A switchgear and panel shop needs to fix threaded studs to thin sheet parts without holes or marks on the visible side. Today one person places and welds each stud by hand. The shop wants a CNC gantry stud welding machine: an operator lays parts in from the front, and the machine welds a programmed pattern. Each shift uses several stud sizes, one at a time. The first job is strips of 2 mm sheet, 380 × 60 mm, each with two 6.2 mm holes 106 mm apart. Whole sheets follow.

The maker is a small builder of special machines. At this volume he can pay for no dies or moulds of his own, and two fitters assemble every machine. His large sheets do not fit the deburring drum.

| Target or limit | Value |
|---|---|
| Machines a year | 12 |
| Welding field | 1500 × 1000 mm, 200 mm in height |
| Studs | ISO 13918 type PT, M3 to M8, 8 to 40 mm long |
| Rate | at least 20 studs a minute, at steps up to 200 mm |
| Stud position | within 0.3 mm |
| First job | at least 15 strips a load |
| Load on the table | 100 kg |
| Floor space, all included | 4.1 × 2.3 m |
| Height | 2.4 m |
| Mass | 1300 kg, on a plain workshop floor |
| Supply | 400 V three-phase, 16 A, about 4.7 kW connected; air at 6 bar |
| Access | loaded by hand from the front, to European machine safety rules |
| Surroundings | indoors, with weld spatter |
| Build cost | 45,000 euros |

## Design

**What has to move**

Twenty studs a minute leaves 3 s for each. Studs with an ignition tip need a capacitor bank, and 81 mF at 200 V holds ½ × 0.081 × 200² = 1620 J. A 2 kVA source refills that in about a second, so the motion sets the pace.

A fixed bridge over a moving table is the simple layout, but it is too deep. A table 1120 deep that travels 1000 sweeps 2120 mm. With 200 mm of safety distance in front that makes 2320, already over the 2300 allowed. It would also have to accelerate 100 kg of work. So the table stands still and the bridge travels.

Driving the bridge from one side saves a screw and a motor. Its guide blocks are 160 apart, though, and the far screw line lies 1590 away, so 0.02 mm of give at the blocks becomes 0.2 mm over there. That uses most of the position tolerance. I put a screw and a motor on each side.

**Screws, motors and the beam**

I choose 500 mm/s for X and Y. A screw lead of 25 then asks for 1200 rpm. A lead of 10 would ask for 3000, and the 25 mm X screw, about 1.85 m between bearings, whirls near 2000 rpm even with both ends held stiffly. Its tail gets a pair of bearings, which holds the slope of the end and raises the whirling speed by 22.4/15.4 = 1.45 over a single bearing. The pair slides in its block, so the screw can grow as it warms.

The two 2.39 Nm Y motors give 2 × 2.39 × 2π × 0.9 / 0.025 = 1080 N. I estimate the bridge with all it carries at 138 kg, or 195 kg with the inertia of the screws, so it accelerates at 5.5 m/s². The X motor, 1.27 Nm, gives 287 N for an equivalent 62 kg. Z has a lead of 5 and gives 1436 N against about 80 N of weight. It needs a brake to hold it, since of the servo axes only Z can fall. X and Y run on size 20 rails, Z on size 15.

An extruded beam with rail seats would be neat, but a dozen machines never pay for the die. I take stock aluminium tube, 180 × 80 × 10, and screw two flat bars to its skimmed front. The bars carry the rails and the screw lies between them. With I = 17.9 × 10⁶ mm⁴ for the skimmed tube alone and uprights 1690 apart, the 26 kg carriage makes the beam sag 256 × 1690³ / (48 × 69,000 × 17.9 × 10⁶) = 0.02 mm. In steel the tube would weigh 77 kg instead of 26.

Spatter must stay off the rails, so a stainless cover closes the beam's front. Two bars 12 high reach past its upper and lower edges to carry the Z unit. With the end of the X chain unscrewed, four screws beside the Z slide release the unit, and the cover then comes off forwards.

**Setting, lifting and firing a stud**

Z sets the height, and an air slide with a stroke of 50 sets the stud down. Z could do both, but a wrong height in the program would then press with 1436 N. The slide's 20 mm bore limits the air's push to 188 N, to which only the head's weight is added.

In the head a piston runs in two ball bushes. The work pushes it back 3 mm, a magnet lifts it 4 more, and a spring drives it down while the bank fires through the stud's tip. Air could drive the plunge, but its speed would follow the supply pressure. The spring gives 2.1 N/mm: 26 N seated, 32 N on the work and 41 N lifted. The coil draws 24 V / 8 ohm = 3 A through 510 turns. I estimate 68 N of pull against 40 N of spring and weight as the lift begins, still to be tested.

A loader that swings in under the chuck would add a move for every stud. Here the stud is blown down a tube at 24 degrees into a slot in the piston. A rod pushes it 80 mm into a slit bronze chuck, and a small bolt locks behind the rod's end, so the piston and not the air cylinder backs the stud. Chuck and feed tube change with the thread, the push pin with the length.

The piston carries the weld current. A 14 mm laminate plate, with separate screws on each side, insulates the head from the slide. The table lies on 20 mm laminate strips. Two pins beside the head press on the sheet and take the current back close to the weld, each by its own lead. Earth clamps help on whole sheets.

**Table and fixture**

Seven planks of stock T-slot plate lie on three bearers. With 1000 N on the overhanging end of one plank, 310 past its bearer, the stress at its screw holes is 1000 × 310 / 7200 = 43 MPa. Three laminate boards hold the strips on pins, six to a board. Four aluminium bars between and beside the boards carry 36 bought toggle clamps, one for each end of a strip. They lock past centre and hold when the air fails.

**The open front**

A door would cost time at every load, so a light curtain guards the opening. I estimate that at peak thrust Y stops in 30 ms and X in 37 ms. With 45 ms for curtain and relay, ISO 13855 asks for 2000 × 0.082 = 164 mm, if the curtain resolves 14 mm. The foremost rigid parts of the head stay about 200 behind the curtain, even with the bridge on its buffer. A stop also vents the air, blocks firing and bleeds the bank. The air slide then drops the head by up to 50, so it needs a rod lock.

**How it is made**

At twelve a year almost everything of our own is sawn, laser-cut, folded, milled or turned. The base is welded from steel tube. Its rail seats and pads go on too high and are milled in one setting after stress relief, so the two rails agree without shims. Bridge and carriage plates are milled aluminium, most of them located by dowels. The guard is stock slotted profile with clipped sheets, whose edges are broken on a belt. Rails, screws, motors, air units, source, feeder and controls are bought.

**Leads, assembly and service**

Two chains lie side by side on the cabinet for Y, one on the beam for X and a small one serves Z. Weld cables and air take the outer Y chain and stay out of the cabinet. The heavy leads beside the Z chain have no tie and roll in bows.

Base and Y drives come first, then cabinet, table, beam, Z unit and head. The guard frame is lowered over the machine, and chains, panels and console follow. The weld source comes out to the left behind one panel, lifted 60 mm over the guard's foot rail. Console and feeder hang on arms outside the right wall, so the guard need not grow around them.

**Check against the brief**

- Field: the travels are met, 1500 × 1000 × 200, with 15 of overrun at each end of X and Y and 10 at each end of Z. The stud reaches the bare table. The height is missed: the fixed foot of the Z unit, with a switch lead, stays about 90 above the table, so taller work must not reach back beneath it. Work 200 high with 40 mm studs on it reaches 240, so the uprights must grow by 160, which puts that foot at 90 + 160 = 250. The stud now reaches from 4 below the table to 196 above it, so the head must hang 160 − 4 = 156 lower, on a carrier that passes in front of the foot, as a longer slide would strike it; stiffness and stopping times are then to be worked out again.
- Studs: M8 is missed. The head passes M8 × 40, but the hoses are all 10 outside and their joints 8 inside, which suits M6. M8 needs a chuck of its own and a wider hose, and both are to be tested. The hose guides, the coupling and the stud sensor must first be worked out to take that hose. Short M3 to M5 studs could jam askew in the present joints, which need narrower liners. Whether the visible side stays unmarked is to be tested on 2 mm sheet.
- Rate: 1.0 + 0.15 + 0.5 + 0.15 + 0.1 + 0.5 + 0.2 = 2.6 s, or 23 a minute by calculation. The time to blow a stud through the hose is to be tested.
- Position: to be tested on a trial grid. 10 K of warmth alone lengthens the X screw by 1850 × 0.0000115 × 10 = 0.2 mm, so the control must correct for it.
- Strips: met, 18 a load.
- Table load: met, 100 kg. Even on one plank's end it gives 43 MPa, and extruded aluminium yields at about 150.
- Floor space and height: met as drawn, 3.71 × about 2.0 m, and about 2.1 m at the console's conduit. Walls of 2.4 m just keep the height and cover moving parts up to 2.0 m; the top of the raised X chain lies at 1744 + 160 = 1904. Whether the curtain's new place keeps within 2.3 m of depth must be checked once the brakes' stopping time is known.
- Mass: about 1100 kg by estimate, to which the higher walls and longer uprights add; to be weighed with them. With the work, 1200 × 9.81 / (4 × 11,310) = 0.26 MPa under the main feet is little for concrete.
- Supply: met, 2000 + 2300 + 240 + 200 = 4.74 kW. The air used at 6 bar is still to be summed.
- Access: missed. The curtain's distance holds by calculation only while the amplifiers brake; stopping times are to be measured. The walls end at 1750, the top is open and the bridge runs close behind them, where a hand can reach it over the top, so all four sides must rise to what ISO 13857 gives for the raised bridge, with conduit and feed hoses led through. The gap of 190 under the foot rails must shrink to 180 or less, or a body fits through.
- Surroundings: the X axis has its covers, but the rails and screws of Y and Z lie open and need some too; how well they all keep spatter out is to be tested.
- Cost: not costed, and to be priced against the 45,000 euros before release. Stock tube and profile, bought units and the absence of dies serve it.

Some weak spots stay open. The feeder bowl must be retooled for another stud while four hoses wait; with several sizes a shift, its maker must say how long that takes. The chuck's jaws bend to an estimated 350 MPa at each stud, near the fatigue limit of tin bronze, so they must be made longer, and their life needs a test. X and Y have no brakes and rely on their amplifiers to stop. This last one cannot stay, as a failed amplifier would let the bridge coast toward a hand in the opening: their motors must get spring-applied brakes rated for stopping, and the curtain the distance that a stop on these alone asks. The gap this opens before the sill must be closed at its sides and top and watched by a second curtain laid flat, or someone could stand there unseen.

The model below does not yet have the higher bridge and walls, the lower head, the M8 hose with its fittings, the liners, the rod lock, the Y and Z covers, the lower foot rails, the longer jaws, the brakes, the curtain's new place or the watch on the gap behind it, and I will not release it without them.

design.py (build123d, millimetres) builds the pieces and their assembly, and ends with product, the parts list, where each made piece names the folder of its shop programs. Part 1 of 7:

FILE: design.py
"""CNC gantry stud welder: a bridge (Y), a carriage (X), a Z slide and an air slide carry one capacitor discharge head over a fixed table."""
import math
from functools import cache
from typing import NamedTuple

from build123d import *


UP, DOWN, LEFT, RIGHT, FRONT, BACK = (0, 0, 1), (0, 0, -1), (-1, 0, 0), (1, 0, 0), (0, -1, 0), (0, 1, 0)
SIDES = (1, -1)
HERE = Location()
STANDING = (Align.CENTER, Align.CENTER, Align.MIN)
HANGING = (Align.CENTER, Align.CENTER, Align.MAX)
CUT = Mode.SUBTRACT

# ---------------------------------------------------------------- Screws and their holes
PITCH = {3: 0.5, 4: 0.7, 5: 0.8, 6: 1, 8: 1.25, 10: 1.5, 12: 1.75, 16: 2}
CLEARANCE = {3: 3.4, 4: 4.5, 5: 5.5, 6: 6.6, 8: 9}
COUNTERBORE = {3: 6.5, 4: 7.8, 5: 9.5, 6: 11, 8: 15}
CAP, BUTTON, SUNK, GRUB = "ISO4762", "ISO7380", "ISO10642", "ISO4026"
SCREW_NAMES = {CAP: "Cap screw", BUTTON: "Button screw", SUNK: "Countersunk screw", GRUB: "Set screw"}
CAP_HEAD = {3: (5.5, 2.5), 4: (7, 3), 5: (8.5, 4), 6: (10, 5), 8: (13, 6)}  # diameter, key
BUTTON_HEAD = {4: (7.6, 2.5), 5: (9.5, 3), 6: (10.5, 4), 8: (14, 5)}
SUNK_HEAD = 2.24  # times the thread
HEX_NUT = {6: (10, 5.2), 8: (13, 4), 12: (18, 10.8), 16: (24, 14.8)}  # across flats, height; the M8 is a thin nut
CLINCH = {4: (5.4, 7.9, 2), 5: (6.4, 8.7, 2), 6: (8.7, 11, 4)}  # self-clinching nuts: hole, body, height
WASHER_T = 1.6  # ISO 7089 M6


class Screws(NamedTuple):
    """Like screws: the way their heads face, where the heads bear, and the length that they pass before their thread takes hold."""
    kind: str
    size: int
    length: int
    way: tuple
    seats: list
    grip: float


class Dowels(NamedTuple):
    """Like dowel pins: where they cross a joint, and the way from the piece that they are pressed into to the one that slips over them."""
    way: tuple
    seats: list


DOWEL, DOWEL_SEAT, DOWEL_SLIP = (5, 16), 4.97, 5.02  # ISO 2338


def spaced(count, pitch):
    return [(k - (count - 1) / 2) * pitch for k in range(count)]


def both(size):
    return [side * size for side in SIDES]


def grid(xs, ys, zs):
    listed = [v if isinstance(v, (list, tuple)) else [v] for v in (xs, ys, zs)]
    return [(x, y, z) for x in listed[0] for y in listed[1] for z in listed[2]]


def ring(x, circle, angles):
    """Points on a bolt circle about the X axis."""
    return [(x, circle / 2 * math.cos(math.radians(a)), circle / 2 * math.sin(math.radians(a))) for a in angles]


def facing(point, way, x_dir=None):
    return Location(Plane(point, x_dir=x_dir, z_dir=way))


CORNERS = (45, 135, 225, 315)
SHEET, PLATE = 2, 4  # the two thicknesses of folded work; the inside radius equals the thickness
PLAY = 0.05

# ---------------------------------------------------------------- Axes
X_TRAVEL, Y_TRAVEL, Z_TRAVEL, AIR_STROKE, LIFT, PUSH_STROKE, LOCK_STROKE, EARTH_STROKE = 1500, 1000, 200, 50, 7, 80, 4, 50
OVERRUN, Z_OVERRUN = 15, 10  # from each end of the working travel to its buffer; the limit switch trips 8 before the buffer
X_STROKE, Y_STROKE, Z_STROKE = X_TRAVEL + 2 * OVERRUN, Y_TRAVEL + 2 * OVERRUN, Z_TRAVEL + 2 * Z_OVERRUN
SET_DOWN, WORK_T = 3, 2  # the work pushes the piston back so far, and the magnet lifts it the rest; the sheet that the clamps are set for
HEAD_X, BEAM_Y, AXIS_Z = -127, 1135, 1110
Y_BACK, Z_DOWN = 330, 30
X_RANGE = (-X_STROKE / 2 - HEAD_X, X_STROKE / 2 - HEAD_X)
Y_RANGE = (Y_BACK - Y_STROKE, Y_BACK)
Z_RANGE = (-Z_DOWN, Z_STROKE - Z_DOWN)
BRIDGE = Pos(0, BEAM_Y, AXIS_Z)
CARRIAGE = Pos(HEAD_X, BEAM_Y, AXIS_Z)


class Guide(NamedTuple):
    """A profile rail and its block, to the catalogue sizes of the HG series."""
    rail_w: float
    rail_h: float
    rail_grip: float
    block_w: float
    height: float
    block_l: float
    holes: tuple
    size: int
    depth: float


GUIDE = Guide(20, 17.5, 9, 44, 30, 77.5, (36, 32), 5, 6)  # size 20 for X and Y
Z_GUIDE = Guide(15, 15, 9.5, 34, 28, 61.5, (26, 26), 4, 5)  # size 15
RAIL_PITCH, RAIL_SCREW_L, BLOCK_SCREW_L = 60, 20, 12
SHOULDER_H = 3.5  # the datum edge that a size 20 rail is pushed against


def rail_screws(guide, length):
    return Screws(CAP, guide.size, RAIL_SCREW_L, UP, grid(spaced((length - 40) // RAIL_PITCH + 1, RAIL_PITCH), 0, guide.rail_grip), guide.rail_grip)


def block_screws(guide):
    grip = BLOCK_SCREW_L - guide.depth + 1
    return Screws(CAP, guide.size, BLOCK_SCREW_L, UP, grid(both(guide.holes[0] / 2), both(guide.holes[1] / 2), guide.height + grip), grip)


class Drive(NamedTuple):
    """A ball screw with its nut (DIN 69051 flange) and bearings. It lies along X from the motor's face; Z points away from its bed."""
    d: int
    lead: int
    bearing: tuple  # bore, outside, width
    end_d: int
    bed: int  # from the axis down to the bed
    top: int  # from the axis up to the slide
    first: int  # from the motor's face to the mouth of the first bearing block
    block: tuple  # length, width, height over the axis
    bolts: tuple  # thread, length, from the axis
    dowels: int  # from the axis
    cap: tuple  # diameter, thickness, bolt circle, thread, screw length
    lock: tuple  # lock nut: diameter, length
    nut: tuple  # body diameter, body length, flange diameter, flange thickness, across its flats, bolt circle, thread
    housing: tuple  # length, width, depth under the axis, screw spacing along and across


DRIVE = Drive(25, 25, (17, 40, 12), 12, 35, 30, 90, (30, 70, 28), (6, 60, 27), 16, (56, 5, 48, 4, 16), (28, 13), (40, 59, 62, 12, 48, 51, 6), (50, 70, 26, 30, 54))
Z_DRIVE = Drive(16, 5, (12, 28, 8), 10, 22, 22, 82, (23, 110, 24), (5, 45, 21), 33, (42, 4, 35, 3, 12), (20, 10), (28, 32, 48, 10, 40, 38, 5), (32, 52, 20, 16, 40))
FLOAT = 2  # each screw is held at its motor only: the room that its tail bearings have to slide as screw and bed warm
SPIGOT, CAP_GAP = 2, 0.5  # a cap's spigot nips the outer rings, and its flange stays clear of the block
X_TAIL_RINGS = 2  # a sliding pair keeps the long X screw from whirling at 1200 rpm
COUPLING_D, COUPLING_X, COUPLING_L, COUPLING_HUB, SCREW_START = 40, 10, 55, 18, 45
COUPLING_SCREWS = Screws(CAP, 4, 12, UP, grid([COUPLING_X + COUPLING_HUB / 2, COUPLING_X + COUPLING_L - COUPLING_HUB / 2], 14.5, 5), 6)


def bearing_bolts(drive):
    size, length, across = drive.bolts
    grip = length - 2 * size + 1
    return Screws(CAP, size, length, UP, grid(drive.block[0] / 2, both(across), grip - drive.bed), grip)


def bearing_dowels(drive):
    return Dowels(UP, grid(drive.block[0] / 2, both(drive.dowels), -drive.bed))


def cap_screws(drive):
    _, thick, circle, size, length = drive.cap
    return Screws(CAP, size, length, LEFT, ring(-thick - CAP_GAP, circle, CORNERS), thick + CAP_GAP)


def flange_screws(drive):
    *_, thick, _, circle, size = drive.nut
    return Screws(CAP, size, 5 * size - 5, LEFT, ring(-drive.housing[0] / 2 - thick, circle, (0, 180, *CORNERS)), thick)


def housing_screws(drive):
    size = drive.nut[6]
    grip = size + 1
    return Screws(CAP, size, 4 * size - 4, UP, grid(both(drive.housing[3] / 2), both(drive.housing[4] / 2), drive.top + grip), grip)


class Motor(NamedTuple):
    flange: int
    pilot: int
    circle: int
    size: int
    shaft: tuple
    length: int
    torque: float


Y_MOTOR = Motor(80, 70, 90, 6, (19, 35), 140, 2.39)  # 750 W
X_MOTOR = Motor(60, 50, 70, 5, (14, 30), 135, 1.27)  # 400 W
Z_MOTOR = Motor(60, 50, 70, 5, (14, 30), 165, 1.27)  # 400 W with a brake
MOTOR_FLANGE, MOTOR_SPIGOT, PLUG_FROM_END, PLUG_H = 8, 3, 22, 24


def motor_screws(motor):
    return Screws(CAP, motor.size, 20, LEFT, ring(-MOTOR_FLANGE, motor.circle, CORNERS), MOTOR_FLANGE)


STOP_L, STOP_YS, STOP_H = 20, (-20, 27), 46
BUFFER_D, BUFFER_L, Z_BUFFER_L, BUFFER_STUD, BUFFER_H = 15, 25, 15, 10, 37.5
SWITCH_D, SWITCH_L, SWITCH_ASIDE = 8, 40, 18  # beside the buffer, in line with its magnet
SWITCH_BACK = 15  # behind the buffer's tip: the slide can crush the buffer without reaching it, and the magnet gives its 1.2 mT at 23
SWITCH_MAGNET = (6, 3)
STOP_SCREWS = Screws(CAP, 5, 55, UP, grid(-STOP_L / 2, both(9), STOP_H), STOP_H)

# ---------------------------------------------------------------- Welded base
LEG_X, CROSS_YS = 580, (190, 1410)
TUBE, SMALL_TUBE, TUBE_WALL = 100, 60, 6
LEG_PLATE, LEG_PLATE_T, LEG_Z, CROSS_TOP = 116, 15, 110, 520
LEG_L = CROSS_TOP - TUBE - LEG_Z
CROSS_FROM, CROSS_TO = -915, 1265  # it reaches under the cabinet
Y_BEAM_X, Y_BEAM_W, Y_BEAM_H, Y_BEAM_FROM, Y_BEAM_TO = 835, 160, 80, 140, 1685
Y_BEAM_TOP = CROSS_TOP + Y_BEAM_H
STRETCHER_Z, SHELF_YS = 180, (600, 960)
STRETCHER_L, SHELF_BEARER_L = CROSS_YS[1] - CROSS_YS[0] - TUBE, 2 * LEG_X - SMALL_TUBE
BEARER_XS, BEARER_FROM, BEARER_TO, BEARER_TOP = spaced(3, 480), 140, 1450, 760
BEARER_POST_L = BEARER_TOP - SMALL_TUBE - CROSS_TOP
VENT = 6.6
MACHINE_FOOT, GUARD_FOOT = (120, 30, 16, 140), (80, 20, 12, 150)  # diameter, height, thread, top of the stem

# ---------------------------------------------------------------- Y axis but for the uprights
Y_RAIL_X, Y_SCREW_X, Y_AXIS_Z, Y_MOTOR_Y, Y_TAIL = 885, 795, 650, 300, 1320
RISER_W, RISER_H, PAD_W = 40, Y_AXIS_Z - Y_BEAM_TOP, 70
PAD_T = RISER_H - DRIVE.bed
LEG_Y = BEAM_Y + 50  # middle of the bridge's uprights
FOOT_L, FOOT_T, FOOT_FROM, FOOT_TO, Y_BLOCK_GAP = 240, 20, 755, 910, 160
Y_MID = LEG_Y + sum(Y_RANGE) / 2
Y_RAIL_L = Y_STROKE + FOOT_L + 20
Y_STOP = (Y_STROKE + FOOT_L) / 2 + BUFFER_L
RISER_L = 2 * (Y_STOP + STOP_L + 5)
Y_STOPS = [Pos(-Y_STOP, 0, 0), Pos(Y_STOP, 0, 0) * Rot(0, 0, 180)]
Y_RAILS = [facing((side * Y_RAIL_X, Y_MID, Y_AXIS_Z), UP, BACK) for side in SIDES]
Y_INNER = (LEFT, RIGHT)  # from each rail toward its screw
Y_DRIVES = [facing((side * Y_SCREW_X, Y_MOTOR_Y, Y_AXIS_Z), UP, BACK) for side in SIDES]
BRACKET_W, BRACKET_T, BRACKET_FOOT, BRACKET_FOOT_T = 88, 20, 55, 12
BRACKET_SCREWS = Screws(CAP, 6, 20, UP, grid([29, 47], both(27), BRACKET_FOOT_T - DRIVE.bed), BRACKET_FOOT_T)
BRACKET_DOWELS = Dowels(UP, grid(38, both(DRIVE.dowels), -DRIVE.bed))
DRIVE_PAD, TAIL_PAD = (BRACKET_T, DRIVE.first + DRIVE.block[0] + 5), (-5, DRIVE.block[0] + 5)
UPRIGHT_X, UPRIGHT_T, UPRIGHT_W, SEAT_L, SEAT_W, SEAT_T = 845, 35, 200, 110, 130, 20  # the upright tapers to the width of the seat
FOOT_Z = Y_AXIS_Z + GUIDE.height

# ---------------------------------------------------------------- Beam and X axis, from the X screw's axis on the face of the beam
BEAM_L, BEAM_H, BEAM_TUBE, BEAM_WALL, BEAM_STOCK = 2120, 180, 80, 10, 1  # a stock aluminium tube 180 x 80 x 10, skimmed on its front
BEAM_D, BEAM_FRONT = DRIVE.bed - BEAM_STOCK + BEAM_TUBE, BEAM_WALL - BEAM_STOCK
RAIL_BAR_H, RAIL_BAR_STOCK = 50, 40  # two flat bars on the tube carry the rails, and the screw lies between them
UPRIGHT_H = AXIS_Z - BEAM_H / 2 - SEAT_T - FOOT_Z - FOOT_T
BRIDGE_LEGS = [Pos(side * UPRIGHT_X, LEG_Y, FOOT_Z) * Rot(0, 0, turn) for side, turn in zip(SIDES, (0, 180))]
SEAT_TOP = FOOT_T + UPRIGHT_H + SEAT_T
FOOT_BLOCKS = [facing((Y_RAIL_X - UPRIGHT_X, y, -GUIDE.height), UP, BACK) for y in both(Y_BLOCK_GAP / 2)]
FOOT_NUT = facing((Y_SCREW_X - UPRIGHT_X, 0, -DRIVE.top), UP, BACK)
FOOT_MAGNETS = [facing((Y_RAIL_X - UPRIGHT_X - SWITCH_ASIDE, side * FOOT_L / 2, BUFFER_H - GUIDE.height), (0, side, 0)) for side in SIDES]
FOOT_SCREWS = Screws(CAP, 8, 30, DOWN, grid(0, spaced(3, 70), 9), FOOT_T - 9)
SEAT_SCREWS = Screws(CAP, 8, 30, UP, grid(0, spaced(3, 45), SEAT_TOP - 9), SEAT_T - 9)
BEAM_SCREWS = Screws(CAP, 8, 35, DOWN, grid(both(37), both(30), SEAT_TOP - SEAT_T), SEAT_T)  # the front pair into the lower rail bar
FOOT_DOWELS, SEAT_DOWELS = Dowels(UP, grid(0, both(35), FOOT_T)), Dowels(UP, grid(0, both(22.5), SEAT_TOP - SEAT_T))
BEAM_DOWELS = Dowels(UP, grid([x for x, _, _ in BEAM_SCREWS.seats[::2]], 0, SEAT_TOP))
LEG_COVER = [(143, FOOT_T + 1), (143, 70), (105, 70), (105, 265), (74, 265)]  # one side of its stepped outline: from the middle of the leg, over the guide blocks
LEG_COVER_BEND = 16
LEG_COVER_SCREWS = [Screws(BUTTON, 5, 12, (side, 0, 0), grid(side * (UPRIGHT_T / 2 + SHEET), both(45), 170), SHEET) for side in SIDES]
X_RAIL_Z, X_BLOCK_GAP, SADDLE_L, SADDLE_H, SADDLE_T, X_TAIL = 65, 120, 200, 174, 15, 1990
X_RAIL_L = X_STROKE + SADDLE_L + 20
X_STOP = (X_STROKE + SADDLE_L) / 2 + BUFFER_L
X_SHOULDER_Z = -X_RAIL_Z - GUIDE.rail_w / 2  # under the lower rail, the master
X_RAILS = [facing((0, 0, z), FRONT, RIGHT) for z in both(X_RAIL_Z)]
X_STOPS = [X_RAILS[0] * Pos(-X_STOP, 0, 0), X_RAILS[0] * Pos(X_STOP, 0, 0) * Rot(0, 0, 180)]
END_T, END_FRONT, END_BACK, END_PROUD = 20, -67, 122, 2
END_PLAY, COVER_PLAY = 0.5, 0.3  # the end plates seat on the tube alone: at each, rail bars and hood stop short, and so does the cover, which its screws draw taut
INNER_L, COVER_L = BEAM_L - 2 * END_PLAY, BEAM_L - 2 * COVER_PLAY
X_DRIVE = facing((BEAM_L / 2 + END_T, 0, 0), FRONT, LEFT)
X_BLOCKS = [rail * Pos(x, 0, 0) for rail in X_RAILS for x in both(X_BLOCK_GAP / 2)]
SADDLE_MAGNETS = [facing((side * SADDLE_L / 2, -BUFFER_H, X_RAIL_Z - SWITCH_ASIDE), (side, 0, 0)) for side in SIDES]
X_NUT = facing((0, 0, 0), FRONT, LEFT)
RAIL_BAR_SCREWS = [Screws(CAP, 6, 35, FRONT, grid(spaced(8, 270), 10, z), DRIVE.bed - 10) for z in both(X_RAIL_Z)]
COVER_Y, COVER_FROM, COVER_TO, COVER_LIP, COVER_TAB, HOOD_FROM = -65, -68, 53, 14, 26, 71
TROUGH_L, TROUGH_YS, TROUGH_H, TROUGH_FLOOR = 2060, (8, 112), 32, BEAM_H / 2 + 2 * SHEET
BEAM_ENDS = [Pos(side * BEAM_L / 2, 0, 0) for side in SIDES]
END_SCREWS = [Screws(CAP, 5, 35, (side, 0, 0), grid(side * END_T, [48, 100], both(BEAM_H / 2 - BEAM_WALL / 2)), END_T) for side in SIDES]
END_DOWELS = Dowels(RIGHT, grid(0, BEAM_D - BEAM_TUBE / 2, both(BEAM_H / 2 - BEAM_WALL / 2)))
COVER_SCREWS = [Screws(CAP, 4, 25, (side, 0, 0), grid(side * END_T, -48, [-45, 20]), END_T + COVER_PLAY) for side in SIDES]
HOOD_SCREWS, HOOD_HOLE = Screws(BUTTON, 5, 12, UP, grid(spaced(5, 470), 22, TROUGH_FLOOR), 2 * SHEET), 6.6  # through trough and hood; the holes are wide, as the row is 2 m long

# ---------------------------------------------------------------- Carriage and Z axis, from the same datum on the stud's plane
SADDLE_Y = -GUIDE.height - SADDLE_T
BAR_L, BAR_D, BAR_H, BAR_ZS = 190, 25, 12, (62, -78)  # the bars reach through the slits of the cover
COLUMN_T, COLUMN_W, COLUMN_WIDE, COLUMN_FROM, COLUMN_STEP, COLUMN_TO = 20, 120, 190, -190, 70, 380
COLUMN_BACK = SADDLE_Y - BAR_D
COLUMN_Y = COLUMN_BACK - COLUMN_T
BAR_SCREWS = Screws(CAP, 6, 35, FRONT, grid(spaced(4, 40), COLUMN_BACK, BAR_ZS), BAR_D)  # their heads stand in pockets of the column
COLUMN_SCREWS = Screws(CAP, 6, 25, FRONT, grid(both(76), COLUMN_Y + 7, BAR_ZS), COLUMN_T - 7)  # beside the slide: the Z unit comes off whole, and frees the beam's cover
BAR_DOWELS, BAR_DOWEL_L, BAR_DOWEL_SLIP = Dowels(FRONT, grid(both(88), SADDLE_Y - BAR_D / 2, BAR_ZS)), 40, 5.05  # through the bar, into saddle and column, with more room as they stand far apart
Z_RAIL_X, Z_RAIL_L, Z_RAIL_Z, Z_TOP_T, Z_NUT_Z = 46, 430, 62, 15, -10
SLIDE_W, SLIDE_T, SLIDE_FROM, SLIDE_TO, SLIDE_TROUGH, Z_BLOCK_ZS = 130, 28, -120, 85, 54, (-87, 48)
Z_AXIS_Y = COLUMN_Y - Z_DRIVE.bed
SLIDE_BACK = COLUMN_Y - Z_GUIDE.height
SLIDE_Y = SLIDE_BACK - SLIDE_T
Z_MOTOR_Z = COLUMN_TO + Z_TOP_T
Z_SCREW = facing((0, Z_AXIS_Y, Z_MOTOR_Z), FRONT, DOWN)
Z_PLUG = Rot(-90, 0, 0)  # the motor is turned so that its plug faces right
Z_TAIL = Z_MOTOR_Z - (SLIDE_FROM - Z_DOWN - Z_BUFFER_L - Z_DRIVE.block[0])
Z_RAILS = [facing((x, COLUMN_Y, Z_RAIL_Z), FRONT, UP) for x in both(Z_RAIL_X)]
Z_BLOCKS = [facing((x, COLUMN_Y, z), FRONT, UP) for x in both(Z_RAIL_X) for z in Z_BLOCK_ZS]
Z_NUT = facing((0, Z_AXIS_Y, Z_NUT_Z), FRONT, DOWN)
Z_STOP_ACROSS, Z_STOP_H = 44, 14
SLIDE_MAGNETS = [facing((-side * Z_STOP_ACROSS, Z_AXIS_Y - Z_STOP_H, z), (0, 0, side)) for side, z in zip(SIDES, (SLIDE_TO, SLIDE_FROM))]
Z_TOP_SCREWS = Screws(CAP, 6, 30, UP, grid(both(45), COLUMN_Y + COLUMN_T / 2, Z_MOTOR_Z), Z_TOP_T)
Z_TOP_DOWELS = Dowels(UP, grid(both(32), COLUMN_Y + COLUMN_T / 2, COLUMN_TO))
AIR_W, AIR_BODY_W, AIR_FLANGE, AIR_BODY_T, AIR_T, AIR_FROM, AIR_TO = 120, 80, 8, 19, 29, -110, 80
AIR_TABLE_W, AIR_TABLE_FROM, AIR_TABLE_TO, AIR_LUG = 98, -140, 30, (-55, 25)
AIR_Y = SLIDE_Y - AIR_T
AIR_SCREWS = Screws(CAP, 4, 16, FRONT, grid(both(55), SLIDE_Y - AIR_FLANGE, [-50, 15]), AIR_FLANGE)
INSULATOR_T = 14  # 9.5 of creepage to the earthed screws, and 6 of air behind the live ones
INSULATOR_SCREWS = Screws(CAP, 4, 20, FRONT, grid(both(43), AIR_Y - INSULATOR_T, [-85, 15]), INSULATOR_T)
YOKE_T, YOKE_W, YOKE_GAP, YOKE_NOSE, FEELER_X, FEELER_D, FEELER_L, FEELER_REACH, FEELER_PISTON = 12, 120, 56, 12, 48, 16, 90, 65, 60
YOKE_SCREWS = Screws(CAP, 4, 20, DOWN, grid(both(25), AIR_Y + 5, AIR_TABLE_FROM - YOKE_T), YOKE_T)
PIN_CLAMP_ZS, PIN_CLAMP_REACH = (-32, -20), 18  # takes each pin's own return lead, clear of the yoke

# ---------------------------------------------------------------- Welding head, from the stud axis at the foot of its body
HEAD_W, HEAD_H, HEAD_Z = 60, 130, -98
STUD_Y = AIR_Y - INSULATOR_T - HEAD_W / 2
HEAD_ON_SLIDE = Pos(0, STUD_Y, HEAD_Z)
HEAD = CARRIAGE * HEAD_ON_SLIDE
BUSH = (16, 28, 37)  # LM16UU linear ball bush
ARMATURE_Z, ARMATURE_D, ARMATURE_T, ARMATURE_RIM, HEAD_THROAT = 80, 46.5, 12, 7, 18
MAGNET_ROOM, MAGNET_BORE, MAGNET_YOKE, SLEEVE_BORE, POLE_D, POLE_FOOT, POLE_CONE = 54, 25, 8, 47, 35, 19, 4.5  # conical poles of 45 degrees
MAGNET_D, COIL_TOP, POLE_Z = MAGNET_ROOM - PLAY, HEAD_H - MAGNET_YOKE, ARMATURE_Z + POLE_FOOT + LIFT
PISTON_D, PISTON_FROM, PISTON_TO, PISTON_BORE, PISTON_THREAD, THREAD_L, RELIEF = BUSH[0], -101, ARMATURE_Z + ARMATURE_T, 9, 14, 12, 2
PISTON_SLOT, SLOT_CUTTER, THROAT = (-89, -46, 9.5), 8, 10  # from, to, width; the bore below it: studs up to M8 x 40 turn in here
LID_T, NOSE_T, HEAD_BOLT = 10, 14, 23
NOSE_FRONT, NOSE_BACK, NOSE_STEPS, NOSE_TIP, NOSE_ROOT = -47, -18, ((34, -44), (22, -86)), -38, 8.5  # under its flange the brass nose narrows twice: width, down to
NOSE_SLOT, NOSE_SLOT_TOP, NOSE_SLOT_FLOOR = 16, -32, -34  # the feed tube leaves it through a slot in its back
KNOB_THREAD, KNOB_FROM, KNOB_NECK, KNOB_TO, KNOB_D, KNOB_BORE = 24, 128, 156, 180, 36, 14.5
SPRING_D, SPRING_WIRE, SPRING_COILS, SPRING_FREE, SPRING_L = 20, 1.6, 5, 48, KNOB_FROM - PISTON_TO  # 26 N seated, 32 N on the work, 41 N lifted
CHUCK_D, CHUCK_COLLAR, CHUCK_COLLAR_T, CHUCK_L, CHUCK_BORE, CHUCK_SLIT, CHUCK_SLIT_L, CHUCK_TIP = 11.4, 12.8, 3, 45, 7.8, 0.8, 41, 8.4
CHUCK_JAW, CHUCK_CONE, CHUCK_MOUTH = 4, 10, 10.2  # the flange opens the jaws along the cone, and ends 2 clear of them
CHUCK_NUT_AF, CHUCK_NUT_L, CHUCK_NUT_FLOOR = 17, 16, 4
CHUCK_SHANK = CHUCK_COLLAR_T + CHUCK_NUT_FLOOR  # below the nut the jaws taper to the tip, so that they bend evenly along their length
CHUCK_GRIP = 5  # the free jaws are closer than the stud, and press on it with 6 to 9 N each
# Change parts: a chuck and a feed tube for each thread from M3 to M8, and a push pin for each length from 8 to 40. Those fitted take this stud:
STUD_D, STUD_L, STUD_FLANGE, STUD_OUT = 6, 20, 7.5, 3  # ISO 13918 type PT, M6 x 20
PUSH_TIP = PISTON_FROM - CHUCK_L - STUD_OUT + STUD_L + PUSH_STROKE  # the pin's tip, drawn back
PUSH_BORE, PUSH_D, PUSH_ROD, PUSH_NOSE, PUSH_PISTON, PUSH_TOP = 12, 13.3, 4, 7, PISTON_TO + 10 + PUSH_STROKE, 206
PUSH_PIN_D, PUSH_THREAD_L, TOMMY = 5, 8, 2  # pin and holder have cross holes for tommy bars
CLAMP_Z, CLAMP_T, CLAMP_XS, CLAMP_YS, CLAMP_SLIT, GUIDE_PIN, GUIDE_PIN_AT = -36, 14, (-20, 24), (-13, 26), 3, (5, 30), (10, 19)
# A bolt shoots in behind the pin's holder, so that the stud stands on the piston itself at set-down and in the plunge
LOCK_Z, LOCK_BOLT, LOCK_PLAY, LOCK_TIP, LOCK_THREAD, LOCK_FROM, LOCK_TO, LOCK_BORE = CLAMP_Z + CLAMP_T / 2, 4, 0.1, 6.2, 10, 14, 36, 6
LOCK = facing((0, 0, LOCK_Z), BACK)
PIN_HOLDER_D, PIN_HOLDER_FROM, PIN_HOLDER_TO = PISTON_BORE - 0.3, PISTON_FROM + 4 + PUSH_STROKE, LOCK_Z - LOCK_BOLT / 2 - LOCK_PLAY + PUSH_STROKE
FEED_ANGLE, FEED_BEVEL, FEED_D, FEED_BORE, FEED_L, FEED_AT = 24, 60, 12, 8, 100, (0, -9.6, -62)
FEED = Pos(*FEED_AT) * Rot(FEED_ANGLE, 0, 0)
FEED_LOCK = (FEED * Pos(0, 0, 46)).position
HEAD_SCREWS = Screws(CAP, 4, 12, BACK, grid(both(20), HEAD_W / 2 + 4, [25, 65]), 4)
NOSE_SCREWS = Screws(SUNK, 4, 25, DOWN, grid(both(HEAD_BOLT), both(HEAD_BOLT), -NOSE_T), NOSE_T)
LID_SCREWS = Screws(CAP, 4, 20, UP, grid(both(HEAD_BOLT), both(HEAD_BOLT), HEAD_H + LID_T), LID_T)
MAGNET_SCREWS = Screws(CAP, 3, 16, UP, grid(both(20.5), 0, HEAD_H + LID_T), LID_T)
MAGNET_LEAD, LEAD_HOLE, COIL = (0, 20.5), 5.5, (36, 46.8, 27.5)  # bore, outside, length, over a moulded jacket 0.6 thick that parts the 24 V winding from the live head
GUIDE_PIN_HOLE, GUIDE_PIN_Z = GUIDE_PIN[0] + 0.5, -34  # the pin is hardened, as it holds the piston against the spanner on the chuck nut
KNOB_LOCK = Screws(GRUB, 4, 16, FRONT, [(0, -KNOB_THREAD / 2 - 16, HEAD_H + LID_T / 2)], 0)
FEED_SCREW = Screws(GRUB, 4, 12, RIGHT, [(FEED_D / 2 + 12, FEED_LOCK.Y, FEED_LOCK.Z)], 0)
CLAMP_SCREW = Screws(CAP, 5, 35, BACK, [(17, CLAMP_YS[1], CLAMP_Z + CLAMP_T / 2)], CLAMP_YS[1] + CLAMP_SLIT / 2)
LUG_T, LUG_L = 2, 30
LUG_SCREW = Screws(CAP, 6, 10, LEFT, [(CLAMP_XS[0] - LUG_T, 17, CLAMP_Z + CLAMP_T / 2)], LUG_T)
TERMINAL, TERMINAL_AT = (20, 20), facing((-HEAD_W / 2, -18, 65), LEFT, DOWN)  # an insulated post takes the weld cable's weight; a braid goes on to the piston
TERMINAL_STUD = Screws(GRUB, 6, 8, UP, [(0, 0, 0)], 0)
TERMINAL_SCREW = Screws(CAP, 6, 12, UP, [(0, 0, TERMINAL[1] + 2 * LUG_T + WASHER_T)], 2 * LUG_T + WASHER_T)


# ---------------------------------------------------------------- Energy chains and what holds them
class Chain(NamedTuple):
    """From the centre of its loop, which bulges toward -X: the fixed run lies below, the moving run above."""
    radius: int
    height: int
    width: int
    pitch: int
    fixed_links: int
    moving_links: int
    size: int


X_CHAIN, Y_CHAIN, Z_CHAIN = Chain(250, 40, 70, 42, 36, 10, 5), Chain(150, 38, 86, 45, 15, 11, 5), Chain(38, 20, 36, 20, 3, 12, 4)
CHAIN_WALL = 3
X_LOOP = Pos(-495, 65, TROUGH_FLOOR + X_CHAIN.height / 2 + X_CHAIN.radius)  # on the bridge
CABINET_TOP = 885
Y_LOOPS = [facing((x, 640, CABINET_TOP + Y_CHAIN.height / 2 + Y_CHAIN.radius), UP, BACK) for x in (1127, 1217)]
Z_LOOP = facing((-30, SLIDE_Y - PLATE - Z_CHAIN.height / 2 - Z_CHAIN.radius, 352), FRONT, DOWN)  # on the carriage


def chain_screws(chain, moving, length):
    links, z = (chain.moving_links, chain.radius) if moving else (chain.fixed_links, -chain.radius)
    return Screws(BUTTON, chain.size, length, UP, grid((links - 0.5) * chain.pitch, both(chain.width / 4 - 1), z - chain.height / 2 + CHAIN_WALL), CHAIN_WALL)


X_CHAIN_FIXED, X_CHAIN_MOVING = chain_screws(X_CHAIN, False, 16)._replace(grip=CHAIN_WALL + 2 * SHEET), chain_screws(X_CHAIN, True, 10)
Y_CHAIN_FIXED, Y_CHAIN_MOVING = chain_screws(Y_CHAIN, False, 8), chain_screws(Y_CHAIN, True, 10)
Z_CHAIN_FIXED, Z_CHAIN_MOVING = chain_screws(Z_CHAIN, False, 8), chain_screws(Z_CHAIN, True, 8)
Y_ARM_TOP, Y_ARM_FOOT, Y_ARM_YS, Y_ARM_REACH = CABINET_TOP + 2 * Y_CHAIN.radius - AXIS_Z, 34, (-60, 25), 200
Y_ARM_SCREWS = Screws(CAP, 6, 16, RIGHT, grid(END_T + PLATE, [-45, 10], 45), PLATE)
MAST_TOP, MAST_FROM, MAST_XS, MAST_REACH = X_LOOP.position.Z + X_CHAIN.radius - X_CHAIN.height / 2, 320, (0, 66), 105
MAST_LOBE = [(0, MAST_FROM), (0, 576), (-40, 545), (-72, 545), (-72, 448), (-35, 410), (-35, MAST_FROM)]  # the front web widens to the left for the junction box
MAST_WING = [(MAST_XS[1], 530), (160, 490), (205, 490), (205, 556), (120, 578), (MAST_XS[1], 578)]  # the rear flange runs out to the right for the hose guide
MAST_SCREWS = Screws(CAP, 6, 16, BACK, grid(both(25), COLUMN_BACK + PLATE, [332, 356]), PLATE)
Z_STRIP_FROM, Z_ARM_TOP = 288, 140
Z_CHAIN_XS = tuple(Z_LOOP.position.X + x for x in spaced(2, Z_CHAIN.width))
Z_STRIP_SCREWS = Screws(SUNK, 4, 12, FRONT, grid([Z_LOOP.position.X + x for x in both(11)], SLIDE_Y - PLATE, COLUMN_TO + Z_TOP_T / 2), PLATE)
Z_ARM_SCREWS = Screws(BUTTON, 4, 12, UP, grid([Z_LOOP.position.X + x for x in both(11)], SLIDE_Y + 6, SLIDE_TO + PLATE), PLATE)

# ---------------------------------------------------------------- Fittings on the Z unit
RACK_FROM, RACK_TO, RACK_Z, RACK_W, RACK_T, RACK_XS = 34, 255, 412, 20, 10, [203 + x for x in spaced(4, 25)]
RACK_SCREWS = Screws(CAP, 4, 12, BACK, grid([41, 57], COLUMN_BACK + PLATE, RACK_Z), PLATE)
HOSES, HOSE_D, HOSE_CIRCLE, HOSE_BORE, HOSE_GUIDE = 5, 10, 17.2, 28, (24, 34, 60)
HOSE_GUIDE_AT = Pos(180, MAST_REACH, 524)
HOSE_GUIDE_SCREWS = Screws(CAP, 6, 45, FRONT, grid(0, -HOSE_GUIDE[1] - WASHER_T, both(22)), HOSE_GUIDE[1] + WASHER_T)
BOX, BOX_WALL, BOX_LID, BOX_AT = (52, 42, 104), 2.5, 3, Pos(-57, COLUMN_BACK, 494)
BOX_HOLE, BOX_HOLES, BOX_TOP_HOLE = 14, grid(both(9), -26, -BOX[2] / 2), (0, -26, BOX[2] / 2)
BOARD, BOARD_T, BOARD_Y = (40, 80), 1.6, -10
BOARD_COLUMNS, OUTPUT_ROW, SENSOR_ROW, SUPPLY_SOCKET, SIGNAL_SOCKET = spaced(4, 9.3), -16, -25, (-13, 26), (0, 35)
BOARD_HOLES = [(x, y) for x in both(15.5) for y in both(35.5)]
BOARD_SCREWS = Screws(CAP, 3, 8, FRONT, [(x, BOARD_Y - BOARD_T, z) for x, z in BOARD_HOLES], BOARD_T)
BOX_SCREWS = Screws(CAP, 4, 10, BACK, grid(0, PLATE, both(30)), PLATE)
BOX_LID_SCREWS = Screws(CAP, 3, 10, FRONT, grid(both(21.5), -BOX[1] - BOX_LID, both(47.5)), BOX_LID)
REGULATOR, REGULATOR_AT, GAUGE_D, GAUGE_AT = (52, 40, 50), Pos(-COLUMN_W / 2, COLUMN_Y + COLUMN_T / 2, 295), 46, (-42, -30, 0)
GAUGE_L, DIAL_D, DIAL_Y, NEEDLE_ARBOR, REGULATOR_KNOB_AT, REGULATOR_SPINDLE = 20, 34, -45, 2, (-9, -20, 12), 6
REGULATOR_SCREWS = Screws(CAP, 4, 60, LEFT, grid(-REGULATOR[0], 0, both(16)), REGULATOR[0])
VALVE_PLATE = [(-70, 52), (-100, 52), (-100, 68), (-168, 68), (-168, 8), (-134, -16), (-134, -84), (-120, -84), (-120, -16), (-96, 12), (-70, 12)]
VALVE_PLATE_SCREWS = Screws(CAP, 5, 16, FRONT, grid(-82, COLUMN_Y - PLATE, [21, 43]), PLATE)
VALVES, VALVES_AT, VALVE_W, VALVE_COIL_H = (66, 32, 46), Pos(-134, COLUMN_Y - PLATE, 43), 13, 24
VALVES_SCREWS = Screws(CAP, 4, 12, FRONT, grid(both(27.5), -8, 0), 8)
VALVE_XS, VALVE_PORT, VALVE_PORT_Y = spaced(3, 15), (9, 14), -26
DISTRIBUTOR_AT, DISTRIBUTOR_H, DISTRIBUTOR_YS = VALVES_AT * Pos(VALVE_XS[1], VALVE_PORT_Y, VALVES[2] / 2 + VALVE_PORT[1]), 18, spaced(3, 9)  # one outlet feeds both earthing pins and the lock
THROTTLE_L, THROTTLE_COLLAR, THROTTLES = 40, 5, [Pos(x, -228, 310) for x in both(56)]

# ---------------------------------------------------------------- Slotted profiles
SLOT = [(4.1, 0), (4.1, 4.5), (10, 4.5), (10, 7), (4.5, 12.2)]  # half of a slot 8: across, depth
LIP, MODULE, POST, KEY_HOLE = SLOT[1][1], 40, 60, 7
SQUARE, OBLONG, HEAVY = (MODULE, MODULE), (2 * MODULE, MODULE), (POST, POST)

# ---------------------------------------------------------------- Table and fixture
TABLE_TOP, TABLE_L, TABLE_FROM, PLANKS, PLANK_W, PLANK_T, EDGE_W = 800, 1580, 200, 7, 160, 20, 25
TABLE_D = PLANKS * PLANK_W
TABLE_Y = TABLE_FROM + TABLE_D / 2
STRIP_T = TABLE_TOP - PLANK_T - BEARER_TOP
STRIP_Y, STRIP_L = (BEARER_FROM + BEARER_TO) / 2, BEARER_TO - BEARER_FROM
STRIPS = [Pos(x, STRIP_Y, BEARER_TOP) for x in BEARER_XS]
PLANKS_AT = [Pos(0, TABLE_Y + y, TABLE_TOP) for y in spaced(PLANKS, PLANK_W)]
PLANK_SCREWS = Screws(SUNK, 6, 35, UP, grid(BEARER_XS, both(MODULE), 0), PLANK_T)
STRIP_SCREWS, STRIP_WELL = Screws(CAP, 6, 16, UP, grid(both(15), spaced(3, 565), 10), 10), 13
EDGES = [Pos(side * TABLE_L / 2, TABLE_Y, TABLE_TOP) * Rot(0, 0, turn) for side, turn in zip(SIDES, (0, 180))]
EDGE_SCREWS = Screws(CAP, 5, 35, RIGHT, grid(EDGE_W, spaced(PLANKS, PLANK_W), -PLANK_T / 2), EDGE_W)
FIXTURE_PITCH, FIXTURE_W, FIXTURE_D, FIXTURE_T, FIXTURE_Y = 475, 413, 920, 15, 820
FIXTURES = [Pos(x, FIXTURE_Y, TABLE_TOP) for x in spaced(3, FIXTURE_PITCH)]
FIXTURE_SCREWS = Screws(SUNK, 6, 25, UP, grid(both(140), both(400), FIXTURE_T), FIXTURE_T)
PIN, PIN_OUT = (6, 24), 12
WORK_Y, WORK_PITCH, WORK_STRIPS = 680, 90, 6  # each strip of work lies on two pins, between two toggle clamps
PINS = grid(both(53), [WORK_Y - FIXTURE_Y + y for y in spaced(WORK_STRIPS, WORK_PITCH)], FIXTURE_T + PIN_OUT - PIN[1])
ROW_W, ROW_L, ROW_T, ROW_STAGGER = 60, 540, FIXTURE_T, 17  # the clamp bars lie in the gaps between the boards, flush with them
ROWS = [Pos(x, WORK_Y, TABLE_TOP + ROW_T) * Rot(0, 0, turn) for x, turn in zip(spaced(4, FIXTURE_PITCH), (0, 0, 0, 180))]
ROW_SCREWS = Screws(SUNK, 6, 25, UP, grid(0, spaced(4, 3 * MODULE), 0), ROW_T)  # into the table's slots
ROW_PLACES = [Rot(0, 0, turn) * Pos(0, y + ROW_STAGGER, 0) for turn in (0, 180) for y in spaced(WORK_STRIPS, WORK_PITCH)]
# A toggle clamp's works lie in a frame that is tilted about the arm's pivot: the rod runs along its X, and the link stands 1 past dead centre on the arm's crank
TOGGLE_REACH, TOGGLE_BASE, TOGGLE_TOP, TOGGLE_TILT, TOGGLE_PIVOT, TOGGLE_FORCE = 57.5, 3, 62, 12, (22, 0, 14), 300
TOGGLE_WORKS = Pos(*TOGGLE_PIVOT) * Rot(0, TOGGLE_TILT, 0)
TOGGLE_CRANK, TOGGLE_EYE, TOGGLE_STROKE, TOGGLE_PIN = (10, 0, 0), (11, 0, 16), 25, 4
TOGGLE_ARM, TOGGLE_PLATE, TOGGLE_BOSS = 5, 2, (8, 16)  # the arm's thickness, that of links and cheeks, and the heights of the spindle's boss
TOGGLE_BARREL, TOGGLE_BORE, TOGGLE_NOSE, TOGGLE_HEAD, TOGGLE_PISTON, TOGGLE_TAIL, TOGGLE_CAP = 16, 12, -20, -26, (-35, -30), -62, 8
TOGGLE_PORTS, TOGGLE_PORT_Y, TOGGLE_PORT_H, TOGGLE_SPIGOT = [-31, -55], 13, 9, TOGGLE_TAIL - 5
TOGGLE_SCREWS = Screws(BUTTON, 4, 12, UP, grid(15, both(11), TOGGLE_BASE), TOGGLE_BASE)
EARTH_CLAMP, SLIM_CLAMP, SLIM_BARREL, SLIM_PORT = (76, 46, 36), ((-2, 38), 26, 18), (20, 36), (-30, 0, 31)  # the two on the left are a low, slim type
JAW_PIVOT, JAW_PIN, JAW_W, JAW_FOOT, JAW_SWING, JAW_FORCE = (33, 0, 29), 6, 12, (87, 99), 60, 150  # the foot lands 10 inside the edge of a sheet that fills its bay
SLIM_PIVOT, SLIM_PIN, SLIM_JAW_W = (33, 0, 23), 4, 8
BLOCK_CLAMPS, SLIM_CLAMPS = [Pos(-182, 320, TABLE_TOP) * Rot(0, 0, 90), Pos(745, 380, TABLE_TOP) * Rot(0, 0, 180)], [Pos(-754, y, TABLE_TOP) for y in (380, 1260)]
EARTH_CLAMPS = BLOCK_CLAMPS + SLIM_CLAMPS
EARTH_CLAMP_SCREWS = Screws(CAP, 6, 20, UP, grid(both(MODULE / 2), 0, 10), 10)
SLIM_CLAMP_SCREWS = EARTH_CLAMP_SCREWS._replace(seats=grid([5, 21], 0, 10))

# ---------------------------------------------------------------- Apron and earth bars
APRON_L, APRON_Y, SILL_TOP, LEDGE_FROM, APRON_LIP, APRON_TONGUE = 1850, 115, 565, 52, 140, 198
APRON = Pos(0, APRON_Y, TABLE_TOP)
SPACER_D, SPACER_L = 20, PLANK_T - SHEET
APRON_SCREWS = Screws(BUTTON, 6, 35, UP, grid(BEARER_XS, 55, 0), PLANK_T)
LEDGE_SCREWS = Screws(BUTTON, 6, 12, UP, grid(spaced(5, 450), -45, SILL_TOP + SHEET - TABLE_TOP), SHEET)
GROMMET_D, GROMMET_HOLE, GROMMET_BORE, GROMMET_LIP = 54, 44, 36, 3
APRON_GROMMETS = [facing((x, 0, -135), FRONT) for x in both(435)]
EARTH_BAR, EARTH_BAR_AT = (900, 30, 10), Pos(0, -30, -95)
HOLDER, HOLDER_XS = (20, 44, 20), spaced(3, 300)
HOLDER_SCREW = Screws(CAP, 6, 16, BACK, [(0, SHEET, -HOLDER[2] / 2)], SHEET)
BAR_SCREW = Screws(CAP, 6, 25, UP, [(0, EARTH_BAR_AT.position.Y, EARTH_BAR[2])], EARTH_BAR[2])
HOLDERS = [Pos(x, 0, EARTH_BAR_AT.position.Z) for x in HOLDER_XS]
AIR_PORT_XS, AIR_PORT_THREAD, AIR_PORT_H, ELBOW_DROP = [x for size in (192, 218, 320, 348) for x in both(size)], 10, 32, 62
AIR_LINE_ENDS = (-218, -348)  # each of the two lines under the bar runs through tees, and ends in an elbow
EARTH_SCREWS = Screws(CAP, 6, 10, UP, grid([*both(435), *both(390), -260], 0, EARTH_BAR[2] + LUG_T), LUG_T)
REAR_EDGE = Pos(0, TABLE_FROM + TABLE_D + EDGE_W / 2, TABLE_TOP)
REAR_BAR, REAR_BAR_AT = (1000, 20, 25), REAR_EDGE  # it stands on the table's rear edge bar, and the clamp rows' hoses are coupled through it
REAR_PORT_XS, REAR_PORT_Z, REAR_PORT_OUT = sorted(x + dx for size in (205, 335) for x in both(size) for dx in both(14)), 14, 12
REAR_BAR_SCREWS = Screws(CAP, 6, 60, UP, grid(BEARER_XS, 0, REAR_BAR[2]), REAR_BAR[2] + PLANK_T)
REAR_EARTH_SCREWS = EARTH_SCREWS._replace(seats=grid(both(430), 0, REAR_BAR[2] + LUG_T))

# ---------------------------------------------------------------- Guard; its left end mirrors the right
DOOR_X, GUARD_X, GUARD_FRONT, GUARD_REAR, GUARD_TOP, POST_Z = 960, 1295, 30, 1720, 1750, 115
FOOT_RAIL_Z, WING_RAIL_Z, WAIST_Z, HEAD_RAIL_Z, SILL_Z = 230, 565, 950, GUARD_TOP - MODULE / 2, SILL_TOP - MODULE / 2
OPENING, WING, SIDE, REAR = 2 * DOOR_X - POST, GUARD_X - DOOR_X - POST, GUARD_REAR - GUARD_FRONT - POST, 2 * GUARD_X - POST
WING_X, SIDE_Y = (DOOR_X + GUARD_X) / 2, (GUARD_FRONT + GUARD_REAR) / 2
PANEL_FROM, PANEL_TO = FOOT_RAIL_Z + MODULE, GUARD_TOP - MODULE
REAR_POST_X, SIDE_POST_YS, HOSE_MAST_Y, HOSE_MAST_L = 540, (370, 1380), 965, 260
SIDE_POST_L = WAIST_Z - MODULE / 2 - PANEL_FROM
BUMPER_L, BUMPER_Z = 1970, 530
BUMPER = facing((0, -MODULE / 2, BUMPER_Z), RIGHT, UP)
LARGE_WASHER = 18  # ISO 7093 M6, bridges a slot
BUMPER_SCREWS = Screws(CAP, 6, 50, FRONT, grid(both(DOOR_X), -MODULE - WASHER_T, [BUMPER_Z + z for z in both(MODULE / 2)]), MODULE + WASHER_T)
PAD_THICK, PAD_DROP, PAD_BACK, PAD_FROM, PAD_LS, TAPE_W, TAPE_T, TAPE_XS = 22, 55, 30, -945, (1000, 745), 46, 0.3, (-810, -145, 280, 640)
PAD_CORNER = Pos(0, -MODULE, BUMPER_Z + MODULE)
CLIP_L, CLIP_T, CLIP_H, CLIP_SCREW, PANEL_GAP, CLIP_MARGIN = 24, 16, 24, 14, 1, 100
CLIP_SCREWS = Screws(BUTTON, 6, 12, FRONT, [(0, -CLIP_T / 2 - SHEET, CLIP_SCREW)], SHEET)
CROWN = 10  # the large panels are cross-broken: four flat facets rise so far to the middle
CROWN_HOLE, CROWN_SEAM = 5, 0.2  # the brake takes no bend across another, so the creases start from a relief hole and the fourth is a welded seam


class Panel(NamedTuple):
    """The opening that it fills, and the clips along its top and bottom, and up each side."""
    width: float
    bottom: float
    top: float
    along: int
    up: int
    top_rail: bool = True
    crown: int = 0
    margin: int = CLIP_MARGIN


REAR_PANEL = Panel(2 * (REAR_POST_X - MODULE), PANEL_FROM, PANEL_TO, 3, 2, crown=CROWN)
REAR_END_PANEL = Panel(REAR / 2 - REAR_POST_X - MODULE, PANEL_FROM, PANEL_TO, 3, 2, crown=CROWN)
SIDE_PANEL = Panel(SIDE, WAIST_Z + MODULE / 2, PANEL_TO, 3, 1, crown=CROWN, margin=200)
LOW_SIDE_PANEL = Panel(SIDE, PANEL_FROM, WAIST_Z - MODULE / 2, 3, 1)
BAY_PANEL = Panel(SIDE_POST_YS[0] - GUARD_FRONT - (POST + MODULE) / 2, PANEL_FROM, WAIST_Z - MODULE / 2, 1, 2)  # beside the cabinet door
SILL_PANEL = Panel(SIDE_POST_YS[1] - SIDE_POST_YS[0] - MODULE, PANEL_FROM, CROSS_TOP, 3, 1, False)  # under it
SKIRT = Panel(OPENING, PANEL_FROM, SILL_TOP - MODULE, 5, 1)
WING_PANEL = Panel(WING, WING_RAIL_Z + MODULE, PANEL_TO, 1, 2)
LOW_WING_PANEL = Panel(WING, PANEL_FROM, WING_RAIL_Z - MODULE, 1, 1)

POST_COVER_XS, POST_COVER_Y, POST_COVER_FROM, POST_COVER_TO, POST_COVER_FLANGE = (5, 135), -100, 455, 1742, 26  # from the middle of the door post
DOOR_POSTS = [Pos(side * DOOR_X, GUARD_FRONT, 0) for side in SIDES]
CURTAIN, CURTAIN_FROM, CURTAIN_TO = (30, 32), 600, 1702  # the lowest beam passes over the edge pad
POST_COVER_SCREWS = [Screws(BUTTON, 6, 12, FRONT, grid(side * (POST_COVER_XS[1] + 15), -MODULE / 2 - SHEET, [WING_RAIL_Z + MODULE / 2, HEAD_RAIL_Z]), SHEET) for side in SIDES]
CURTAIN_SCREWS = [Screws(BUTTON, 4, 10, FRONT, grid(side * CURTAIN[0] / 2, POST_COVER_Y, [CURTAIN_FROM + 15, CURTAIN_TO - 15]), SHEET) for side in SIDES]
CONDUIT_D, GLAND_THREAD, GLAND_D, GLAND_H = 42, 50, 60, 26
CONDUIT_AT, CONDUIT_PLATE = Pos(1230, 100, GUARD_TOP), ((-50, 85), (-90, 50))
CONDUIT_PLATE_SCREWS = Screws(BUTTON, 6, 12, UP, [(-20, -70, SHEET), (65, 20, SHEET)], SHEET)
GAP_COVER_AT, GAP_COVER, GAP_COVER_XS = Pos(GUARD_X, SIDE_Y, WAIST_Z - MODULE / 2), (SILL_PANEL.width - 2 * PANEL_GAP, 65), (-26, 15)  # shuts the wall between waist rail and cabinet
GAP_COVER_SCREWS = Screws(BUTTON, 6, 12, DOWN, grid(0, spaced(4, 290), -SHEET), SHEET)
SOUNDER, SOUNDER_AT, SOUNDER_DROP, SOUNDER_SEAM, SOUNDER_TAB = (40, 65, 100), Pos(GUARD_X - MODULE / 2, 1522, HEAD_RAIL_Z), 25, 60, 3
SOUNDER_SCREWS = Screws(BUTTON, 6, 14, LEFT, grid(-SOUNDER_TAB, both(18), 0), SOUNDER_TAB)

# ---------------------------------------------------------------- Console, shelf and feeder
ARM_Z, ARM_L, FEEDER_ARM_L, STRUT_RUN, SHELF_STRUT_RUN = 866, 1055, 420, 290, 330  # a strut's centre line runs as far out as up
ARM_ROOTS = [(GUARD_X + MODULE / 2, SIDE_POST_YS[0], ARM_Z), (GUARD_X + MODULE / 2, SIDE_POST_YS[1], ARM_Z), (GUARD_X + POST / 2, GUARD_REAR, ARM_Z)]
SHELF_STRUT_ROOT = Pos(GUARD_X + POST / 2, GUARD_FRONT, ARM_Z + MODULE)  # the front strut has no arm, and bears the shelf itself
STRUT_GRIP = 20
SHELF_T, FEEDER_T, SHELF_AT = 10, 6, Pos(1995, SIDE_POST_YS[0], ARM_Z + MODULE / 2)
SHELF = [(-380, 30), (-380, -370), (380, -520), (380, 30)]  # its front edge turns toward the operator
SHELF_SCREWS = Screws(BUTTON, 6, 20, UP, grid(spaced(4, 230), 0, SHELF_T), SHELF_T)
CONSOLE_W, CONSOLE_H, CONSOLE_D, CONSOLE_TURN, CONSOLE_LIFT, BACK_LIP = 540, 515, 170, -20, 74, 24
CONSOLE = Pos(1764, 200, SHELF_AT.position.Z + SHELF_T + CONSOLE_LIFT) * Rot(0, 0, CONSOLE_TURN) * Pos(CONSOLE_W / 2, 0, 0)
MONITOR_H, MONITOR_TILT, SCREEN, SCREEN_Z = 385, 15, (456, 290), 195
MONITOR_BOX = Pos(0, 0, CONSOLE_H + 5) * Rot(MONITOR_TILT, 0, 0)
MONITOR_SCREWS = Screws(BUTTON, 4, 8, FRONT, grid(both(SCREEN[0] / 2 + 12), 0, [SCREEN_Z + z for z in both(SCREEN[1] / 2 + 12)]), SHEET)
MONITOR_GLAND = Pos(-30, 70, MONITOR_H)
CONSOLE_GROMMET = (0, 110)
STRAP_W, STRAP_Y, STRAP_TOP = 66, 50, 590
STRAPS = [Pos(side * CONSOLE_W / 2, STRAP_Y, 0) * Rot(0, 0, turn) for side, turn in zip(SIDES, (0, 180))]
STRAP_SCREWS = Screws(BUTTON, 5, 10, RIGHT, grid(PLATE, both(16), [80, 460]), PLATE)
STRAP_TOP_SCREWS = Screws(BUTTON, 5, 10, RIGHT, grid(PLATE, both(16), STRAP_TOP - 28), PLATE)
HEEL_W, HEEL_Y, HEEL_TOP, HEEL_FOOT = 60, 118, 90, 40  # the console stands on a bracket behind each strap
HEELS = [Pos(side * CONSOLE_W / 2, HEEL_Y, 0) * Rot(0, 0, turn) for side, turn in zip(SIDES, (0, 180))]
HEEL_SCREWS = STRAP_SCREWS._replace(seats=grid(PLATE, both(18), [35, 75]))
HEEL_FOOT_SCREWS = Screws(CAP, 6, 12, UP, grid(28, both(20), PLATE - CONSOLE_LIFT), PLATE)
STAY_H, STAY_WEB, STAY_ROOT_ZS, STAY_ZS = 24, 10, (105, 498), (35, 498)  # the lower stay falls from the post to the strap; the upper one is level and thin
STAY_SCREW = Screws(BUTTON, 5, 16, RIGHT, grid(2 * PLATE, 0, STAY_ZS), 2 * PLATE)
STAY_ROOT = Pos(GUARD_X, GUARD_FRONT - POST / 2, CONSOLE.position.Z)
STAY_ROOT_SCREWS = Screws(BUTTON, 6, 14, FRONT, grid(0, -PLATE, STAY_ROOT_ZS), PLATE)
STAY_PATH = [(-25, -PLATE / 2), (45, -PLATE / 2), *[tuple((STAY_ROOT.inverse() * CONSOLE * STRAPS[1] * Pos(1.5 * PLATE, y, 0)).position)[:2] for y in (STRAP_W / 2, -20)]]
STAY_TURN = math.degrees(math.atan2(STAY_PATH[2][1] - STAY_PATH[1][1], STAY_PATH[2][0] - STAY_PATH[1][0]))
BIN, BIN_AT = (100, 80, 66), STRAPS[1] * Pos(PLATE, 0, 20) * Rot(0, 0, -90)  # hangs on the foot of the left strap
BIN_SCREWS = Screws(BUTTON, 4, 6, BACK, grid(both(20), SHEET, -10), SHEET)
CNC, CNC_AT, CNC_SCREEN, CNC_SCREEN_AT = (483, 220, 60), Pos(0, 0, 345), (212, 160), (-112, 10)
KEYPAD, KEYPAD_AT, BEZEL, BEZEL_LAP = (310, 175, 40), Pos(86, 0, 142), 6, 16
BUTTON_HOLE, BUTTON_THREAD = 22.5, 22
BUTTONS = {"Selector switch": [(-235, 195), (-235, 135), (-235, 75), (-110, 195), (-110, 143)], "Black button": [(-152, 195)], "White button": [(-195, 195), (-195, 135), (-195, 75)], "Start button": [(-155, 75)], "Stop button": [(-108, 75)]}
KEYBOARD, KEYBOARD_AT = (420, 140, 16), Pos(2056, 28, SHELF_AT.position.Z + SHELF_T) * Rot(0, 0, -15)
FEEDER, FEEDER_AT, FEEDER_PLATE = (310, 470, 280), Pos(1545, (SIDE_POST_YS[1] + GUARD_REAR) / 2, ARM_Z + MODULE / 2 + FEEDER_T), (380, 490)  # on two braced arms
FEEDER_PLATE_SCREWS = Screws(BUTTON, 6, 16, UP, grid(both(172), both((GUARD_REAR - SIDE_POST_YS[1]) / 2), 0), FEEDER_T)
FEEDER_SCREWS = Screws(CAP, 6, 16, UP, grid(both(140), both(220), 8), 8)
FEEDER_OUTLET, FEEDER_PARK = (-60, -170, 270), [(x, -185, 190) for x in (0, 20, 40, 60)]


def strut_place(run):
    return Pos(run / 2, 0, -MODULE / 2 - run / 2) * Rot(0, 45, 0)


def strut_screws(run):
    return [Screws(CAP, 8, 30, RIGHT, [(STRUT_GRIP, 0, STRUT_GRIP - MODULE / 2 - run)], STRUT_GRIP), Screws(CAP, 8, 30, DOWN, [(run - STRUT_GRIP, 0, -MODULE / 2 - STRUT_GRIP)], STRUT_GRIP)]


def bezel_screws(panel):
    return Screws(BUTTON, 4, 10, FRONT, grid(both(panel[0] / 2 - 7), -BEZEL, both(panel[1] / 2 - 7)), BEZEL)


def back_screws(height):
    return [Screws(BUTTON, 4, 8, (side, 0, 0), grid(side * CONSOLE_W / 2, CONSOLE_D - 15, [50, height - 50]), SHEET) for side in SIDES]


# ---------------------------------------------------------------- Cabinet beside the table
CABINET_W, CABINET_L, CABINET_H, CABINET_LIP = 250, 1460, CABINET_TOP - CROSS_TOP - SHEET, 22
CABINET = Pos(1137, 870, CROSS_TOP)
CABINET_BOLTS = Screws(CAP, 6, 12, UP, grid(both(70), [y - CABINET.position.Y for y in CROSS_YS], SHEET), SHEET)
DOOR_W, DOOR_H, DOOR_DEPTH, DOOR_LAP, DOOR_Y, DOOR_Z, DOOR_SWING = 790, 310, 15, 15, -35, 175, 90  # a folded pan; it opens outward, between the side posts
DOOR_FACE = CABINET_W / 2 + DOOR_DEPTH
DOOR_ORIGIN = Pos(DOOR_FACE, DOOR_Y, DOOR_Z) * Rot(0, 0, 90)
HINGE_H, HINGE_KNUCKLE, HINGE_PIN, HINGE_LEAF = 50, 12, 6, 5
HINGES = [Pos(DOOR_FACE + HINGE_KNUCKLE / 2, DOOR_Y - DOOR_W / 2 - HINGE_KNUCKLE / 2, DOOR_Z + z) for z in both(95)]
HINGE_SCREWS = Screws(CAP, 5, 20, RIGHT, grid(-HINGE_KNUCKLE / 2, -19, both(16)), DOOR_DEPTH)
